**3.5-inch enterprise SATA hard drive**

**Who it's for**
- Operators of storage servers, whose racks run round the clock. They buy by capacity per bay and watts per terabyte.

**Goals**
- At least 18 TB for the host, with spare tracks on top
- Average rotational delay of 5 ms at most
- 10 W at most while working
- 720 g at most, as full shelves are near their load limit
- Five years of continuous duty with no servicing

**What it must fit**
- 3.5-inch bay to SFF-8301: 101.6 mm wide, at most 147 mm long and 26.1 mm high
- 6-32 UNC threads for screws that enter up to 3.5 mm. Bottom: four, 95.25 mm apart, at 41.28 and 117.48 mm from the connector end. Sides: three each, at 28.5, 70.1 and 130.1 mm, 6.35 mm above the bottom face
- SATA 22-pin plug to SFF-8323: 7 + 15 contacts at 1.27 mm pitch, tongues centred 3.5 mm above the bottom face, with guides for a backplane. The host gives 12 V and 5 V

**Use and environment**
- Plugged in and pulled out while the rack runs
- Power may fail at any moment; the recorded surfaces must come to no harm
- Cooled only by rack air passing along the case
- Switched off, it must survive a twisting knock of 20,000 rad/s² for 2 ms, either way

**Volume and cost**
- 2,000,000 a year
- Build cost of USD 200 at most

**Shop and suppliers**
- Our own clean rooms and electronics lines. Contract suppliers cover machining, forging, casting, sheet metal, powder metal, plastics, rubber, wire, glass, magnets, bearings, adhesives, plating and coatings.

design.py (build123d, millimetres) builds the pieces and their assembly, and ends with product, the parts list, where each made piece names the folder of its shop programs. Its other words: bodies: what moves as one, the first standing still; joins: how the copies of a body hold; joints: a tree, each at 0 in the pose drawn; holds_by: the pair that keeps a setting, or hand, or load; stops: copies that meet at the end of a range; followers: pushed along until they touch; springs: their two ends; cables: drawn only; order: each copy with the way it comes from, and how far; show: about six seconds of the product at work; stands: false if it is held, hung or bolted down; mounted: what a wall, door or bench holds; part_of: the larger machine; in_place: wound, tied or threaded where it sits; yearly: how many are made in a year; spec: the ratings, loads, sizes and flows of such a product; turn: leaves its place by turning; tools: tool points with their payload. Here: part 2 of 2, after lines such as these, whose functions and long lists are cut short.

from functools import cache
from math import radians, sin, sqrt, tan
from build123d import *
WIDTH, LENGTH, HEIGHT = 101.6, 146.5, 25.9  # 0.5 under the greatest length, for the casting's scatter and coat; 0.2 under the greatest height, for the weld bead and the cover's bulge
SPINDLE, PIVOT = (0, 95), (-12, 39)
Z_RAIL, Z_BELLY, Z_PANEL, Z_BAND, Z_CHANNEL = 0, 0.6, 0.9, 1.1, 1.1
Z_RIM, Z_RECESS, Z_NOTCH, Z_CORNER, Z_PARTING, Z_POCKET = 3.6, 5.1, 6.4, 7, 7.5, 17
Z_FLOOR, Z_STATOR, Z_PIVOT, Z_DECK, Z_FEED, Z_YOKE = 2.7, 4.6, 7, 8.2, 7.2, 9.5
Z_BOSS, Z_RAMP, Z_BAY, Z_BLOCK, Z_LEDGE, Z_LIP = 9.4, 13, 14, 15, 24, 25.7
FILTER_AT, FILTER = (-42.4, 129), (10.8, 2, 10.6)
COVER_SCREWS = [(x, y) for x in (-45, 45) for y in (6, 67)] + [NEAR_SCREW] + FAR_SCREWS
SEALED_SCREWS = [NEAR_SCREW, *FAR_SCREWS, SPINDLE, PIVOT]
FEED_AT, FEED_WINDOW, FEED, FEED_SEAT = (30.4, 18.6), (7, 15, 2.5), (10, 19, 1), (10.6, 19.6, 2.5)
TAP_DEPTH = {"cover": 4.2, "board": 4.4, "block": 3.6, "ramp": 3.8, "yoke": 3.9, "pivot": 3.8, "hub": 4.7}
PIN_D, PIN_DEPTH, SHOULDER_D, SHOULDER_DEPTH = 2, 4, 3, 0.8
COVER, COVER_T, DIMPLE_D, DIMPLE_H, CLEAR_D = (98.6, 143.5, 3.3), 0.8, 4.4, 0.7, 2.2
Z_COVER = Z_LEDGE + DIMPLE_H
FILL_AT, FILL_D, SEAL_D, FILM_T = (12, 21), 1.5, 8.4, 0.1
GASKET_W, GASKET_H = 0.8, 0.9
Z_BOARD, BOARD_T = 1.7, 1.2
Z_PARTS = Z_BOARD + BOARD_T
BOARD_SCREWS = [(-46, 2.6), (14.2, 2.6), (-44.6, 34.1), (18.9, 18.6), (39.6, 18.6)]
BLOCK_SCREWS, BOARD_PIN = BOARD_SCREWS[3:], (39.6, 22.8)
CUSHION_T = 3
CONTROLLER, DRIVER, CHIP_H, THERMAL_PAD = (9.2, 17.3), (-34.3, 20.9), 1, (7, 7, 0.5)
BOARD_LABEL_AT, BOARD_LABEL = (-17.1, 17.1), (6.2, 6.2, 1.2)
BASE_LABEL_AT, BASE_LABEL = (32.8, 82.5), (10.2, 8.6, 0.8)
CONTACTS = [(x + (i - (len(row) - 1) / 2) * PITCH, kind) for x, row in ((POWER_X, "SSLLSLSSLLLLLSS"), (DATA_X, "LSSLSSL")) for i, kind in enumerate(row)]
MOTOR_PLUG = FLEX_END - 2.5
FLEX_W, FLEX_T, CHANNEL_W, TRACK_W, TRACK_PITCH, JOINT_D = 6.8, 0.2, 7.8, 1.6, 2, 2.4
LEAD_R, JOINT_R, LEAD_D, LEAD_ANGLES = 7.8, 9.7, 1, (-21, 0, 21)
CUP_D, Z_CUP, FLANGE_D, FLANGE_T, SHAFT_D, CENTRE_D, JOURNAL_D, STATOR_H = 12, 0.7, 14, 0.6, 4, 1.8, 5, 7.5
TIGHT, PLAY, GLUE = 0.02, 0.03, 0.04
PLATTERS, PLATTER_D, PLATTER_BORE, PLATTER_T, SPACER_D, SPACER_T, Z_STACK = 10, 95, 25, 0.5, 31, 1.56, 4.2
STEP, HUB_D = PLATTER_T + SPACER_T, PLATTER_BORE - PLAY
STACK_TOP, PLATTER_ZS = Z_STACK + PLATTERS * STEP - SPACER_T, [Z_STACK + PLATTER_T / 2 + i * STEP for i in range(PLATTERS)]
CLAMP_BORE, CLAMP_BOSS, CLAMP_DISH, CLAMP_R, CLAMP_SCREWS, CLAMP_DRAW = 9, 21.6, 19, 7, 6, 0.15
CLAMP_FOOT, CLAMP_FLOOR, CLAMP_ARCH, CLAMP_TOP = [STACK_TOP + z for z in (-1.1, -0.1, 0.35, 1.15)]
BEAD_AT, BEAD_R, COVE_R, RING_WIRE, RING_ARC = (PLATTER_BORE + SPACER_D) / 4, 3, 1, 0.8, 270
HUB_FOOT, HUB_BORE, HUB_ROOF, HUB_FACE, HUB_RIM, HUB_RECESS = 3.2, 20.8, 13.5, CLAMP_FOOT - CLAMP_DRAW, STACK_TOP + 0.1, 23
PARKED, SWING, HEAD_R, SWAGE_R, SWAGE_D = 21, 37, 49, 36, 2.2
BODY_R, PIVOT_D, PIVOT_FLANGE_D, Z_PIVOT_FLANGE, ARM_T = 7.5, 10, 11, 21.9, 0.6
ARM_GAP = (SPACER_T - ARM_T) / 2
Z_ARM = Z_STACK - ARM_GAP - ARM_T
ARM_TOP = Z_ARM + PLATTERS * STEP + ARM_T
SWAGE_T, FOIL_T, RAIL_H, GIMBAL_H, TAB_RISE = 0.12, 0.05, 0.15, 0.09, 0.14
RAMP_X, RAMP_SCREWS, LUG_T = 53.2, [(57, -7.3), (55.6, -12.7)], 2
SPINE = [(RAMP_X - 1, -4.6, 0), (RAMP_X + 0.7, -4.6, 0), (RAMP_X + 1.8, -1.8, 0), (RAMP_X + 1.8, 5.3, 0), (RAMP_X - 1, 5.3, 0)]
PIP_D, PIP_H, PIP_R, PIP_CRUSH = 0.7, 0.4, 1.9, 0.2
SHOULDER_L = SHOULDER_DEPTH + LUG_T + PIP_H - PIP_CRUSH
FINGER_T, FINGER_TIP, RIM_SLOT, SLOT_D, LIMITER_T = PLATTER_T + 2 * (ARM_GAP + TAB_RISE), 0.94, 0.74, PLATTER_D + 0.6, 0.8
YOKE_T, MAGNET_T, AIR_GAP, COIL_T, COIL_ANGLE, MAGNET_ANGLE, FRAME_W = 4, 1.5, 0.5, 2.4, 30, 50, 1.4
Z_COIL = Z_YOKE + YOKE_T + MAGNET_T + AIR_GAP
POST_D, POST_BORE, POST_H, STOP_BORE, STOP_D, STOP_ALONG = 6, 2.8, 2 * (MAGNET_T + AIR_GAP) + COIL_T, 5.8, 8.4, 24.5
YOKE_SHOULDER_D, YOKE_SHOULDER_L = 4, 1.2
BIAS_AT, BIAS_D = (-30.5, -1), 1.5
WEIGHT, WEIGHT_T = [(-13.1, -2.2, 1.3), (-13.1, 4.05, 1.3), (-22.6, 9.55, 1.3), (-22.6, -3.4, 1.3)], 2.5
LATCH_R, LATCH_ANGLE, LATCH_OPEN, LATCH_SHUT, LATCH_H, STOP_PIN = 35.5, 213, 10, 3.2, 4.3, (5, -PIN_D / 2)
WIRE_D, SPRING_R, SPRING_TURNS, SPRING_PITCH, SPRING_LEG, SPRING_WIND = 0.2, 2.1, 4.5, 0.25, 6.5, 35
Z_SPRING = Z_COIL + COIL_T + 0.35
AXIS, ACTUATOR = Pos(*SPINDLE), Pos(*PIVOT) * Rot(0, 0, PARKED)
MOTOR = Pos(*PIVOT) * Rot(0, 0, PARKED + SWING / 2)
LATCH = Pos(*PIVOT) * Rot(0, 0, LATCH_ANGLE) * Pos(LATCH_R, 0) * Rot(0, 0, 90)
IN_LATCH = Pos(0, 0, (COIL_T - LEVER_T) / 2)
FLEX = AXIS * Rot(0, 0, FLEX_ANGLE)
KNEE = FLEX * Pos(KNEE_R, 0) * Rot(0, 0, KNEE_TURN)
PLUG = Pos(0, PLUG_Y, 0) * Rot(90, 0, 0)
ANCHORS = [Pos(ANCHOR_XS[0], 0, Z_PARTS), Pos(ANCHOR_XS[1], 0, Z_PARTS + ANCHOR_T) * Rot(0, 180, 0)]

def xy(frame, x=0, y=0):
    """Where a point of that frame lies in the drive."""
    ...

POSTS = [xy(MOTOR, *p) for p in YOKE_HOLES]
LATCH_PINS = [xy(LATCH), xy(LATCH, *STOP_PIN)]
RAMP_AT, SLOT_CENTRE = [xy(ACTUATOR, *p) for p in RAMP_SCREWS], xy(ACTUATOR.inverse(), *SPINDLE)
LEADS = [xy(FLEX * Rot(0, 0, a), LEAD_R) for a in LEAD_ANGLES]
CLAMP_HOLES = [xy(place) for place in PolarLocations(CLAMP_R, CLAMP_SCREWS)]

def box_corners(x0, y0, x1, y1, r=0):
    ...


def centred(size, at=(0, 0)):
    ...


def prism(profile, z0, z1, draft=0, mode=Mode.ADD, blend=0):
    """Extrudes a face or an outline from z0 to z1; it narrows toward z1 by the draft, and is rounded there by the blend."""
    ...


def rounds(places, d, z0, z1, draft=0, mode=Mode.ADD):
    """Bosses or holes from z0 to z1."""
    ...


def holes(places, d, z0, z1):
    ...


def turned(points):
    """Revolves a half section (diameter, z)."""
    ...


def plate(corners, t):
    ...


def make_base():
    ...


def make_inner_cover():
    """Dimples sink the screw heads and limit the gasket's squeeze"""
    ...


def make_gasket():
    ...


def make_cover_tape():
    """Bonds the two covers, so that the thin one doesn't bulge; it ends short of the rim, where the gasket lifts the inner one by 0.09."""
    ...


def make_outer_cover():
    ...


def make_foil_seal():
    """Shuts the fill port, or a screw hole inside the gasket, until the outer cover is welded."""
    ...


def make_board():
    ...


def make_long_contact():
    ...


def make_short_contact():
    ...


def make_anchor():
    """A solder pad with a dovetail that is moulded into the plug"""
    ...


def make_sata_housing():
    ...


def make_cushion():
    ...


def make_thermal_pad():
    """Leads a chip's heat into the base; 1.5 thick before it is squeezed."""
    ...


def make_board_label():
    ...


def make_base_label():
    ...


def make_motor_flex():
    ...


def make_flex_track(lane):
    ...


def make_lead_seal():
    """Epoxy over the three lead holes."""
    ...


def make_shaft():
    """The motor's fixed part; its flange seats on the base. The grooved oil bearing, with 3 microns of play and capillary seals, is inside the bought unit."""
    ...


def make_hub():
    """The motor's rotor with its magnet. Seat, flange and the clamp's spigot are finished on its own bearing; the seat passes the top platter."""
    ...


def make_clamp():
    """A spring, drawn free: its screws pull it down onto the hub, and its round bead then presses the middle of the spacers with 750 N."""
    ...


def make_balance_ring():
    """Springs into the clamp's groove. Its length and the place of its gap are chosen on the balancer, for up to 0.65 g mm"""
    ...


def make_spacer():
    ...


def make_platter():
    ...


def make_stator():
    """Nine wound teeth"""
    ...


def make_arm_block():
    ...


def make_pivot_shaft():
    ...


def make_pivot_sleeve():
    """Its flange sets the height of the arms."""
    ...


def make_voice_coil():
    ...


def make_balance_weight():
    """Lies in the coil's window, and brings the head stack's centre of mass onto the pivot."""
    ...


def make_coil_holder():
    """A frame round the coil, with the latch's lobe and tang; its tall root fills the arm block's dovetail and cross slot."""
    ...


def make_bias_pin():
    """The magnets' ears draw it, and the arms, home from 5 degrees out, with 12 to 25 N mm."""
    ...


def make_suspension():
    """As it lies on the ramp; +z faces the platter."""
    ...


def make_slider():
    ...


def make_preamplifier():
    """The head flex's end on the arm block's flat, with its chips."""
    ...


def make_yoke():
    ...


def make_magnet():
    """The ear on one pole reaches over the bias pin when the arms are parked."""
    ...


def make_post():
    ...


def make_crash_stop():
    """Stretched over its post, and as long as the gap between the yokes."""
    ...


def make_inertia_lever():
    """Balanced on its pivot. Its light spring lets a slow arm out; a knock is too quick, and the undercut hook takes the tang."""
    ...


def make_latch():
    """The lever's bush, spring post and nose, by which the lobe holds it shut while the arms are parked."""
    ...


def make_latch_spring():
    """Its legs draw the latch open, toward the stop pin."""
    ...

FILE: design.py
def ramp_blank():
    """Each finger lifts two heads by 0.16 and sets them down at radius 46; in the parked actuator's frame."""
    levels = [(0, z) for z in PLATTER_ZS]
    with BuildPart() as part:
        # The spine's cut corner passes the base's boss as the ramp slides over the rims
        for z in (Z_ARM + 0.3, ARM_TOP - 0.3):
            prism(SPINE, Z_RAMP, z, 0.5)
        prism(box_corners(0, -5, RAMP_X, 6), 0, HEIGHT, mode=Mode.SUBTRACT)
        prism([(RAMP_X, -2, 0), (RAMP_X, -15.2, 2), (57.6, -15.2, 2), (59.4, -8.2, 3), (59.4, -5.6, 2.3), (RAMP_X + 1.5, -2, 0)], Z_RAMP, Z_RAMP + LUG_T)
        holes(RAMP_SCREWS, SHOULDER_D + 0.05, Z_RAMP, Z_RAMP + LUG_T)
        # Pips, drawn free: the screws' heads crush them as the shoulders seat, and so hold the lug down
        pips = [xy(Pos(*screw) * place) for screw in RAMP_SCREWS for place in PolarLocations(PIP_R, 3, 90)]
        rounds(pips, PIP_D, Z_RAMP + LUG_T, Z_RAMP + LUG_T + PIP_H, 20)
        # Each finger's slope runs on under the tabs of the flying heads
        half = [(-4.2, LIMITER_T), (-3, FINGER_T), (4.4, FINGER_T), (7, FINGER_TIP)]
        with BuildSketch(Plane.YZ.offset(RAMP_X)), Locations(levels):
            Polygon([(y, -t / 2) for y, t in half] + [(y, t / 2) for y, t in half[::-1]], align=None)
        extrude(amount=-2.4)
        # Limiters catch the gimbals' tongues before two parked sliders can meet
        with BuildSketch(Plane.YZ.offset(RAMP_X)), Locations(levels):
            Rectangle(5, LIMITER_T)
        extrude(amount=-3.3)
    return part.part

def make_ramp():
    """The fingers straddle the platters' rims, and limit their swing in a knock."""
    with BuildPart() as part:
        add(ramp_blank())
        for z in PLATTER_ZS:
            holes([SLOT_CENTRE], SLOT_D, z - RIM_SLOT / 2, z + RIM_SLOT / 2)
    return part.part


def make_filter():
    return plate(centred((FILTER[0], FILTER[2], 0.5)), FILTER[1])


def make_desiccant():
    return plate(centred((6, 11, 2)), 9)


def make_feedthrough():
    return plate(centred((*FEED[:2], 2.5)), FEED[2])


def make_connector_block():
    with BuildPart() as part:
        prism(centred(FEED_WINDOW, FEED_AT), Z_FEED + FEED[2], Z_BLOCK)
        prism(box_corners(16, 14, 42.6, 23.2, 2), Z_BLOCK, Z_BLOCK + LUG_T)
        prism(box_corners(22.5, 21.5, 36, 23.2), Z_BLOCK + LUG_T, 22)
        holes(BLOCK_SCREWS, CLEAR_D, Z_BLOCK, Z_BLOCK + LUG_T)
    return part.part


def make_head_connector():
    """Body and spring contacts as one block, at their pressed height"""
    return plate(centred((6, 10, 1.5)), Z_FEED - Z_PARTS)


def make_motor_connector():
    """Body and spring contacts as one block, at their pressed height"""
    return plate(centred((3, 6, 0.3)), Z_RECESS - FLEX_T - Z_PARTS)


def wafer_screw(d, length, head_d, head_h):
    with BuildPart() as part:
        add(turned([(0, -length), (d - 0.4, -length), (d, 0.2 - length), (d, 0), (head_d, 0), (head_d, head_h - 0.15), (head_d - 0.3, head_h), (0, head_h)]))
        for size in ((d, 0.5, 0), (0.5, d, 0)):
            prism(centred(size), head_h, 0.1, 10, Mode.SUBTRACT)
    return part.part


def make_screw():
    return wafer_screw(2, 5, 3.8, 0.6)


def make_cover_screw():
    return wafer_screw(2, 4, 3.8, 0.6)


def make_yoke_screw():
    """Its shoulder stands free in the yoke's wide hole, and carries the thin head close to where that bears."""
    with BuildPart() as part:
        add(wafer_screw(2.5, 16, 6, 0.6))
        rounds([(0, 0)], YOKE_SHOULDER_D, 0, -YOKE_SHOULDER_L)
    return part.part


def make_ramp_screw():
    """Its shoulder locates the ramp and bottoms in the base, so that only the pips are crushed."""
    with BuildPart() as part:
        add(wafer_screw(2, 6, 4.6, 0.8))
        rounds([(0, 0)], SHOULDER_D - PLAY, 0, -SHOULDER_L)
    return part.part


def make_grooved_pin(length):
    return turned([(0, 0), (PIN_D - 0.4, 0), (PIN_D, 0.2), (PIN_D, length - 0.2), (PIN_D - 0.4, length), (0, length)])

def make_latch_pin():
    return turned([(0, -8), (PIN_D - 0.4, -8), (PIN_D, -7.8), (PIN_D, 0), (4.8, 0), (4.8, 0.6), (0, 0.6)])


DRIVE = Pos(0, 0, LENGTH) * Rot(-90, 0, 0)
FLIP = Rot(180, 0, 0)
HEADS = [ACTUATOR * Pos(SWAGE_R, 0, Z_STACK + i * STEP + z) * Rot(turn, 0, 0) for i in range(PLATTERS) for z, turn in ((-ARM_GAP, 0), (PLATTER_T + ARM_GAP, 180))]
SLIDER, Z_POST = Pos(HEAD_R - SWAGE_R, 0, GIMBAL_H), Z_YOKE + YOKE_T

if __name__ == "__main__":
    screw, yoke_screw, yoke, magnet, post, stop = make_screw(), make_yoke_screw(), make_yoke(), make_magnet(), make_post(), make_crash_stop()
    platter, spacer, suspension, slider, cover_screw = make_platter(), make_spacer(), make_suspension(), make_slider(), make_cover_screw()
    assembly = Compound(children=[
        DRIVE * make_base(),  # Base-1
        DRIVE * AXIS * make_shaft(),  # Shaft-1
        DRIVE * AXIS * Pos(0, 0, Z_STATOR + FLANGE_T) * make_stator(),  # Stator-1
        DRIVE * AXIS * make_hub(),  # Hub-1
        *[DRIVE * AXIS * Pos(0, 0, Z_STACK + i * STEP) * platter for i in range(PLATTERS)],  # Platter
        *[DRIVE * AXIS * Pos(0, 0, Z_STACK + PLATTER_T + i * STEP) * spacer for i in range(PLATTERS - 1)],  # Spacer
        DRIVE * AXIS * make_clamp(),  # Clamp-1
        *[DRIVE * AXIS * Pos(*p, CLAMP_FLOOR) * screw for p in CLAMP_HOLES],  # Clamp screw
        DRIVE * AXIS * Pos(0, 0, CLAMP_FLOOR + RING_WIRE / 2) * make_balance_ring(),  # Balance ring-1
        DRIVE * make_motor_flex(),  # Motor flex-1
        DRIVE * make_flex_track(-1),  # Track U-1
        DRIVE * make_flex_track(0),  # Track V-1
        DRIVE * make_flex_track(1),  # Track W-1
        DRIVE * make_lead_seal(),  # Lead seal-1
        DRIVE * ACTUATOR * make_arm_block(),  # Arm block-1
        DRIVE * ACTUATOR * make_pivot_shaft(),  # Pivot shaft-1
        DRIVE * ACTUATOR * make_pivot_sleeve(),  # Pivot sleeve-1
        DRIVE * ACTUATOR * Pos(0, 0, Z_COIL) * make_voice_coil(),  # Voice coil-1
        DRIVE * ACTUATOR * Pos(0, 0, Z_COIL) * make_coil_holder(),  # Coil holder-1
        DRIVE * ACTUATOR * Pos(*BIAS_AT, Z_COIL) * make_bias_pin(),  # Bias pin-1
        DRIVE * ACTUATOR * Pos(0, 0, Z_COIL + (COIL_T - WEIGHT_T) / 2) * make_balance_weight(),  # Balance weight-1
        DRIVE * ACTUATOR * make_preamplifier(),  # Preamplifier-1
        *[DRIVE * place * suspension for place in HEADS],  # Suspension
        *[DRIVE * place * SLIDER * slider for place in HEADS],  # Slider
        DRIVE * ACTUATOR * make_ramp(),  # Ramp-1
        *[DRIVE * Pos(*p, Z_RAMP + LUG_T + PIP_H) * make_ramp_screw() for p in RAMP_AT],  # Ramp screw
        *[DRIVE * MOTOR * Pos(0, 0, z) * yoke for z in (Z_YOKE, Z_POST + POST_H)],  # Yoke
        *[DRIVE * MOTOR * Pos(0, 0, z) * magnet for z in (Z_POST, Z_POST + POST_H - MAGNET_T)],  # Magnet
        *[DRIVE * Pos(*p, Z_POST) * post for p in POSTS],  # Post
        *[DRIVE * Pos(*p, Z_POST) * stop for p in POSTS],  # Crash stop
        *[DRIVE * Pos(*p, Z_POST + POST_H + YOKE_T) * yoke_screw for p in POSTS],  # Yoke screw
        DRIVE * LATCH * Pos(0, 0, Z_COIL) * make_latch(),  # Latch-1
        DRIVE * LATCH * Pos(0, 0, Z_COIL) * IN_LATCH * make_inertia_lever(),  # Inertia lever-1
        DRIVE * LATCH * Pos(0, 0, Z_SPRING) * make_latch_spring(),  # Latch spring-1
        DRIVE * LATCH * Pos(0, 0, Z_COIL + LATCH_H + 0.2) * make_latch_pin(),  # Latch pin-1
        DRIVE * Pos(*LATCH_PINS[1], Z_COIL - PIN_DEPTH) * make_grooved_pin(10),  # Stop pin-1
        DRIVE * Pos(*FEED_AT, Z_FEED) * make_feedthrough(),  # Feedthrough-1
        DRIVE * make_connector_block(),  # Connector block-1
        *[DRIVE * Pos(*p, Z_BLOCK + LUG_T) * screw for p in BLOCK_SCREWS],  # Block screw
        DRIVE * Pos(*FILTER_AT, Z_BAY + FILTER[2] / 2) * Rot(90, 0, 0) * Pos(0, 0, -FILTER[1] / 2) * make_filter(),  # Filter-1
        DRIVE * AXIS * Rot(0, 0, 45.5) * Pos(55, 0, Z_BAY) * make_desiccant(),  # Desiccant-1
        DRIVE * Pos(0, 0, Z_COVER - GASKET_H) * make_gasket(),  # Gasket-1
        DRIVE * Pos(0, 0, Z_COVER) * make_inner_cover(),  # Inner cover-1
        *[DRIVE * Pos(*p, Z_LEDGE + COVER_T) * cover_screw for p in COVER_SCREWS + [SPINDLE, PIVOT]],  # Cover screw
        *[DRIVE * Pos(*p, Z_COVER + COVER_T) * make_foil_seal() for p in [FILL_AT] + SEALED_SCREWS],  # Foil seal
        DRIVE * Pos(0, 0, Z_COVER + COVER_T) * make_cover_tape(),  # Cover tape-1
        DRIVE * Pos(0, LENGTH / 2, Z_LIP) * make_outer_cover(),  # Outer cover-1
        DRIVE * Pos(*BOARD_PIN, Z_PARTS + PIN_DEPTH - 6) * make_grooved_pin(6),  # Board pin-1
        DRIVE * Pos(0, 0, Z_RECESS - CUSHION_T) * make_cushion(),  # Cushion-1
        *[DRIVE * Pos(*p, Z_PARTS + CHIP_H) * make_thermal_pad() for p in (CONTROLLER, DRIVER)],  # Thermal pad
        DRIVE * Pos(0, 0, Z_BOARD) * make_board(),  # Board-1
        DRIVE * PLUG * make_sata_housing(),  # SATA housing-1
        *[DRIVE * Pos(x, 0, Z_PARTS) * make_long_contact() for x, kind in CONTACTS if kind == "L"],  # Long contact
        *[DRIVE * Pos(x, 0, Z_PARTS) * make_short_contact() for x, kind in CONTACTS if kind == "S"],  # Short contact
        *[DRIVE * place * make_anchor() for place in ANCHORS],  # Anchor
        DRIVE * Pos(*FEED_AT, Z_PARTS) * make_head_connector(),  # Head connector-1
        DRIVE * KNEE * Pos(MOTOR_PLUG, 0, Z_PARTS) * make_motor_connector(),  # Motor connector-1
        *[DRIVE * Pos(*p, Z_BOARD) * FLIP * screw for p in BOARD_SCREWS],  # Board screw
        DRIVE * Pos(*BOARD_LABEL_AT, Z_BOARD - FILM_T) * make_board_label(),  # Board label-1
        DRIVE * Pos(*BASE_LABEL_AT, Z_PANEL - FILM_T) * make_base_label(),  # Base label-1
    ])


def at(x, y, z):
    """A point of the drive in the product's frame."""
    return [x, z, LENGTH - y]


def way(frame, x, y):
    """A direction of that frame in the product's."""
    (x0, y0), (x1, y1) = xy(frame), xy(frame, x, y)
    return [x1 - x0, 0, y0 - y1]


def trace(i):
    """From a head along the edge of its arm to the preamplifier."""
    z, face = HEADS[i].position.Z, (HEADS[i] * SLIDER).position.Z
    return [(HEAD_R, -0.55, face), (SWAGE_R + 5, -2.7, face), (SWAGE_R, -2.5, z), (9, -6.9, z), (3, -BODY_R - 0.4, 9.3 + 0.7 * i)]


def copies(name, count):
    return [f"{name}-{i + 1}" for i in range(count)]


def made(name, material, finish, **more):
    return {name: {"folder": name.lower().replace(" ", "_"), "material": material, "finish": finish, **more}}


def bought(name, unit, finish, material, grams, **more):
    return {name: {"bought": unit, "finish": finish, "material": material, "grams": grams, **more}}


def thread(male, d, pitch, start, end, place=(0, 0)):
    return {"male": male, "d": d, "pitch": pitch, "from": [*place, start], "to": [*place, end]}


def put(*names, side=1, travel=30):
    return {"put": list(names), "from": [0, side, 0], "travel": travel}


UP, ALONG_ARM = [0, 1, 0], way(ACTUATOR, 1, 0)
SUSPENSIONS, SLIDERS = copies("Suspension", 2 * PLATTERS), copies("Slider", 2 * PLATTERS)
FOIL_SEALS = copies("Foil seal", 1 + len(SEALED_SCREWS))
INSERTS = copies("Long contact", 11) + copies("Short contact", 11) + copies("Anchor", 2)
STACK = [name for pair in zip(copies("Platter", PLATTERS), copies("Spacer", PLATTERS - 1) + ["Clamp-1"]) for name in pair]
M2 = ("M2x5 wafer-head screw, cross recess", "stainless steel", "stainless steel 304", 0.2)
MOTOR_UNIT = "fluid-bearing spindle motor, fixed shaft, three phases, 7200 rpm, 12 V 4 W"
PIVOT_UNIT, FLEX_UNIT = "pivot cartridge 10 x 17, two preloaded ball bearings", "flex cable, three copper tracks on polyimide"

product = {
    "name": "3.5-inch helium-filled SATA hard drive, 20 TB",
    "yearly": 2000000,
    "pieces": {
        **made("Base", "aluminium A380", "#161618 paint"),  # a low-gas vacuum casting, resin sealed and electrocoated
        **made("Inner cover", "stainless steel 304", "stainless steel"),
        **made("Outer cover", "aluminium 3003 brazing sheet", "aluminium"),
        **made("Gasket", "rubber EPDM", "black rubber"),  # a soft grade, 25 Shore A
        **made("Foil seal", "PET", "grey plastic"),  # aluminium foil on the film stops the helium
        **made("Cover tape", "PET", "clear"),
        **made("Spacer", "stainless steel 303", "stainless steel"),
        **made("Clamp", "aluminium 7075-T6", "aluminium"),
        **made("Balance ring", "stainless spring steel 301", "stainless steel", flexible=True),
        **made("Arm block", "aluminium 6061-T6", "aluminium"),
        **made("Coil holder", "PPS-GF40", "black plastic"),
        **made("Balance weight", "stainless steel 316", "stainless steel"),
        **made("Ramp", "acetal (POM)", "#e8c070 plastic"),
        **made("Yoke", "steel DC01", "nickel"),
        **made("Post", "cold-heading steel C10C", "nickel"),
        **made("Crash stop", "rubber FKM", "black rubber"),
        **made("Latch", "acetal (POM)", "black plastic"),
        **made("Inertia lever", "stainless steel 316", "stainless steel"),
        **made("Latch spring", "stainless spring steel 301", "stainless steel", flexible=True),
        **made("Board", "FR4", "#4f8f38 plastic"),
        **made("SATA housing", "PBT-GF30 V0", "#36363a plastic"),
        **made("Long contact", "brass C260", "gold"),
        **made("Short contact", "brass C260", "gold"),
        **made("Anchor", "brass C260", "tin"),
        **made("Cushion", "foam", "#6fa5b8 foam"),
        **made("Board label", "PET", "white plastic"),
        **made("Base label", "PET", "white plastic"),
        **bought("Platter", "glass platter 95 x 25 x 0.5, 2 TB", "chrome", "glass", 8.3),
        **bought("Suspension", "dual-stage head suspension with piezo microactuators, 0.025 N, 20 N/m", "stainless steel", "stainless steel 304", 0.04, flexible=True),
        **bought("Slider", "read/write head slider 1.25 x 1 x 0.23", "dark grey plastic", "ceramic", 0.002),
        **bought("Shaft", MOTOR_UNIT, "stainless steel", "stainless steel 420", 12, threads=[thread(False, 2, 0.4, Z_LEDGE, Z_LEDGE - TAP_DEPTH["cover"])]),
        **bought("Stator", MOTOR_UNIT, "copper", "copper", 8),
        **bought("Hub", MOTOR_UNIT, "stainless steel", "stainless steel 430", 45, threads=[thread(False, 2, 0.4, HUB_FACE, HUB_FACE - TAP_DEPTH["hub"], p) for p in CLAMP_HOLES]),
        **bought("Magnet", "neodymium arc magnet, two poles", "nickel", "neodymium", 5.9),
        **bought("Voice coil", "self-bonded voice coil 8 ohm 12 V 2 W", "copper", "copper", 3.3),
        **bought("Bias pin", "needle roller 1.5 x 2.4, magnetic stainless", "stainless steel", "stainless steel 420", 0.033),
        **bought("Pivot shaft", PIVOT_UNIT, "stainless steel", "stainless steel 304", 3,
                 threads=[thread(True, 3, 0.5, Z_PIVOT, Z_PIVOT - 3), thread(False, 2, 0.4, Z_LEDGE, Z_LEDGE - TAP_DEPTH["cover"])]),
        **bought("Pivot sleeve", PIVOT_UNIT, "stainless steel", "stainless steel 304", 6),
        **bought("Preamplifier", "20-channel preamplifier on the head flex, 5 V 0.6 W", "#d07818 plastic", "polyimide", 0.08),
        **bought("Connector block", "compression connector of the head flex, with sensors", "black plastic", "PPS", 2.5),
        **bought("Feedthrough", "hermetic ceramic feedthrough 10 x 19", "white plastic", "ceramic", 0.6),
        **bought("Head connector", "compression connector, 16 ways", "black plastic", "PPS", 0.4),
        **bought("Motor connector", "spring contact connector, 3 ways, 2 A", "black plastic", "PPS", 0.1),
        **bought("Motor flex", FLEX_UNIT, "#33200c plastic", "polyimide", 0.08),
        **{name: unit for phase in "UVW" for name, unit in bought(f"Track {phase}", FLEX_UNIT, "#e04c0c paint", "copper", 0.09).items()},
        **bought("Lead seal", "epoxy potting resin", "#2c5530 plastic", "epoxy", 0.05),
        **bought("Thermal pad", "self-adhesive thermal gap pad 7 x 7 x 1.5, 3 W/mK", "grey rubber", "rubber", 0.2),
        **bought("Filter", "recirculation filter, electret fleece welded between scrims", "white plastic", "PP", 0.03),
        **bought("Desiccant", "desiccant and carbon pack", "white plastic", "silica gel", 0.6),
        **bought("Latch pin", "headed grooved pin 2 x 8", "stainless steel", "stainless steel 304", 0.3),
        **bought("Cover screw", "M2x4 wafer-head screw, cross recess", *M2[1:3], 0.15, threads=[thread(True, 2, 0.4, 0, -4)]),
        **bought("Yoke screw", "M2.5x16 wafer-head screw, shoulder 4 x 1.2, cross recess", *M2[1:3], 0.8, threads=[thread(True, 2.5, 0.45, -YOKE_SHOULDER_L, -16)]),
        **bought("Ramp screw", "M2 shoulder screw, shoulder 3 x 3, cross recess", *M2[1:3], 0.3, threads=[thread(True, 2, 0.4, -SHOULDER_L, -6)]),
        **{name: unit for kind in ("Clamp", "Block", "Board") for name, unit in bought(f"{kind} screw", *M2, threads=[thread(True, 2, 0.4, 0, -5)]).items()},
        **bought("Stop pin", "grooved pin 2 x 10", *M2[1:3], 0.25),
        **bought("Board pin", "grooved pin 2 x 6", *M2[1:3], 0.15),
    },
    "bodies": {
        "frame": ["Base-1"],
        "rotor": ["Hub-1", "Balance ring-1", *STACK, *copies("Clamp screw", CLAMP_SCREWS)],
        "actuator": ["Arm block-1", "Pivot sleeve-1", "Voice coil-1", "Coil holder-1", "Bias pin-1", "Balance weight-1", "Preamplifier-1", *SUSPENSIONS, *SLIDERS],
        "latch": ["Latch-1", "Inertia lever-1"],
    },
    "joins": [
        ["Shaft-1", "Base-1", "glue"], ["Balance ring-1", "Clamp-1", "snap"], ["Motor flex-1", "Base-1", "glue"], ["Lead seal-1", "Base-1", "glue"],
        ["Pivot sleeve-1", "Arm block-1", "glue"], ["Preamplifier-1", "Arm block-1", "glue"], ["Balance weight-1", "Voice coil-1", "glue"],
        *[["Coil holder-1", name, "overmould"] for name in ("Arm block-1", "Voice coil-1", "Bias pin-1")], ["Latch-1", "Inertia lever-1", "overmould"],
        *[[name, "Arm block-1", "crimp"] for name in SUSPENSIONS],  # ball swaged
        *[[*pair, "glue"] for pair in zip(SLIDERS, SUSPENSIONS)],
        ["Magnet-1", "Yoke-1", "glue"], ["Magnet-2", "Yoke-2", "glue"], ["Post-1", "Yoke-2", "press"], ["Post-2", "Yoke-2", "press"],
        *[[name, "Base-1", "press"] for name in ("Yoke-1", "Latch pin-1", "Stop pin-1", "Board pin-1")],
        *[[name, "Base-1", "glue"] for name in ("Feedthrough-1", "Desiccant-1", "Cushion-1", "Thermal pad-1", "Thermal pad-2", "Base label-1")],
        ["Gasket-1", "Inner cover-1", "glue"], *[[name, "Inner cover-1", "glue"] for name in FOIL_SEALS], ["Board label-1", "Board-1", "glue"],
        ["Cover tape-1", "Inner cover-1", "glue"], ["Outer cover-1", "Cover tape-1", "glue"],
        ["Outer cover-1", "Base-1", "weld"],  # laser seam all round the bare, machined lip
        *[["SATA housing-1", name, "overmould"] for name in INSERTS],
        *[[name, "Board-1", "solder"] for name in INSERTS + ["Head connector-1", "Motor connector-1"]],
    ],
    "joints": [
        {"name": "spin", "type": "hinge", "on": "frame", "moves": "rotor", "at": at(*SPINDLE, 12), "axis": UP},
        {"name": "seek", "type": "hinge", "on": "frame", "moves": "actuator", "at": at(*PIVOT, 15), "axis": UP, "range": [0, SWING], "holds_by": ["Inertia lever-1", "Coil holder-1"]},
        {"name": "latch", "type": "hinge", "on": "frame", "moves": "latch", "at": at(*LATCH_PINS[0], Z_COIL + 2), "axis": UP, "range": [-LATCH_OPEN, LATCH_SHUT]},
    ],
    "stops": [{"joint": "seek", "at": 0, "between": ["Coil holder-1", "Crash stop-1"]}, {"joint": "seek", "at": SWING, "between": ["Coil holder-1", "Crash stop-2"]},
              {"joint": "latch", "at": -LATCH_OPEN, "between": ["Inertia lever-1", "Stop pin-1"]}, {"joint": "latch", "at": LATCH_SHUT, "between": ["Inertia lever-1", "Coil holder-1"]}],
    "followers": [{"joint": "latch", "between": ["Latch-1", "Coil holder-1"], "toward": -1}],
    "springs": [{"copy": "Latch spring-1", "from": ["frame", at(*xy(LATCH, SPRING_LEG, -SPRING_R), Z_SPRING + SPRING_TURNS * SPRING_PITCH)],
                 "to": ["latch", at(*xy(LATCH, SPRING_LEG, SPRING_R), Z_SPRING)]}],

    "cables": [  # the flex loop and each head's traces, which are flat ribbons, then the voice coil's two leads and the motor's three
        {"d": 0.8, "finish": "#d07818 plastic", "through": [["actuator", at(*xy(ACTUATOR, 1.7, -BODY_R - 0.9), 19), way(ACTUATOR, 0, -1)], ["frame", at(22.5, 22.3, 19), [1, 0, 0]]]},
        *[{"d": 0.1, "finish": "copper", "through": [["actuator", at(*xy(ACTUATOR, x, y), z), way(ACTUATOR, -6, -1)] for x, y, z in trace(i)]} for i in range(2 * PLATTERS)],
        *[{"d": 0.2, "finish": "copper", "through": [["actuator", at(*xy(ACTUATOR, -11, -3), z), way(ACTUATOR, 1, -1)], ["actuator", at(*xy(ACTUATOR, -5.4, -7.4), z), way(ACTUATOR, 1, -1)],
                                                       ["actuator", at(*xy(ACTUATOR, 0, -BODY_R - 0.3), z), ALONG_ARM]]} for z in (Z_COIL - 0.1, Z_COIL + COIL_T + 0.1)],
        *[{"d": 0.2, "finish": "copper", "through": [["frame", at(*lead, Z_STATOR + FLANGE_T), [0, -1, 0]], ["frame", at(*lead, Z_CHANNEL), [0, -1, 0]],
                                                       ["frame", at(*xy(FLEX * Rot(0, 0, a), JOINT_R - 0.4), Z_CUP), way(FLEX * Rot(0, 0, a), 1, 0)]]} for lead, a in zip(LEADS, LEAD_ANGLES)],
    ],
    "order": [
        {"put": ["Base-1"]}, put("Shaft-1", "Stator-1", "Hub-1"), put("Feedthrough-1"),
        put("Motor flex-1", "Track U-1", "Track V-1", "Track W-1", side=-1), put("Board pin-1", side=-1), {"put": ["Lead seal-1"], "in_place": "poured"},
        *[put(name) for name in STACK], put(*copies("Clamp screw", CLAMP_SCREWS)), put("Balance ring-1"),  # platters and spacers are pushed to opposite sides in turn, so that their play cancels
        {"group": "lower magnet", "steps": [{"put": ["Yoke-1"]}, put("Magnet-1")]}, put("@lower magnet"),
        {"put": ["Ramp-1"], "path": [[0, 0, 3.5], [0, 30, 0]]}, put(*copies("Ramp screw", 2)),
        *[{"group": f"head {i + 1}", "steps": [{"put": [SUSPENSIONS[i]]}, put(SLIDERS[i], side=(-1) ** i, travel=3)]} for i in range(2 * PLATTERS)],
        {"group": "head stack", "steps": [
            {"put": ["Arm block-1", "Voice coil-1", "Bias pin-1"]}, put("Coil holder-1"),  # the holder is moulded onto all three
            put("Balance weight-1"), put("Pivot shaft-1", "Pivot sleeve-1"),
            {"put": ["Preamplifier-1"], "from": way(ACTUATOR, 0, -1), "travel": 10},
            *[{"put": [f"@head {i + 1}"], "path": [[0, 0.3 * (-1) ** i, 0], way(ACTUATOR, 20, 0)]} for i in range(2 * PLATTERS)]]},
        {**put("@head stack"), "turn": {"at": at(*PIVOT, 15), "axis": UP, "angle": -12}},  # its stud is screwed home first, and a comb holds the heads apart
        put("Stop pin-1", "Connector block-1", "Filter-1", "Desiccant-1"), put(*copies("Block screw", 2)),
        {"group": "latch", "steps": [{"put": ["Inertia lever-1"]}, put("Latch-1")]}, put("@latch"), put("Latch spring-1"), put("Latch pin-1"),  # the latch is moulded onto its lever
        {"group": "upper magnet", "steps": [{"put": ["Yoke-2"]}, put("Post-1", "Post-2", "Magnet-2", side=-1), put("Crash stop-1", "Crash stop-2", side=-1)]},
        put("@upper magnet"), put(*copies("Yoke screw", 2)),
        {"group": "cover", "steps": [{"put": ["Inner cover-1"]}, put("Gasket-1", side=-1)]}, put("@cover"), put(*copies("Cover screw", len(COVER_SCREWS) + 2)),
        put(*FOIL_SEALS), put("Cover tape-1"), put("Outer cover-1"),  # the helium is filled to 0.85 bar
        {"group": "plug", "steps": [{"put": INSERTS}, {"put": ["SATA housing-1"], "from": [0, 0, -1], "travel": 12}]},  # the housing is moulded onto contacts and anchors
        {"group": "electronics", "steps": [{"put": ["Board-1"]}, {"put": ["@plug"], "from": [0, 0, 1], "travel": 12}, put("Head connector-1", "Motor connector-1")]},
        put("Cushion-1", *copies("Thermal pad", 2), side=-1), put("@electronics", side=-1), put(*copies("Board screw", 5), "Board label-1", "Base label-1", side=-1),
    ],
    "show": [{"move": {"spin": 720}, "seconds": 1}, {"move": {"spin": 2160, "seek": SWING - 1}, "seconds": 1.5, "steady": True},
             {"move": {"spin": 3240, "seek": 12}, "seconds": 1, "steady": True}, {"move": {"spin": 4320, "seek": 28}, "seconds": 1, "steady": True},
             {"move": {"spin": 5400, "seek": 0}, "seconds": 1.5}],
    "stands": False, "mounted": ["Base-1"], "part_of": "storage server",
    "spec": {"size": [WIDTH, HEIGHT, LENGTH], "grams": 650, "volts": 12, "watts": 9, "mates": [["Base-1", "drive 3.5"]],
             "swap": {"pull": [0, 0, -1], "grip": "Base-1", "tools": True}, "air": {"in": [0, 0, -1], "watts": 9, "rise": 10}},
}
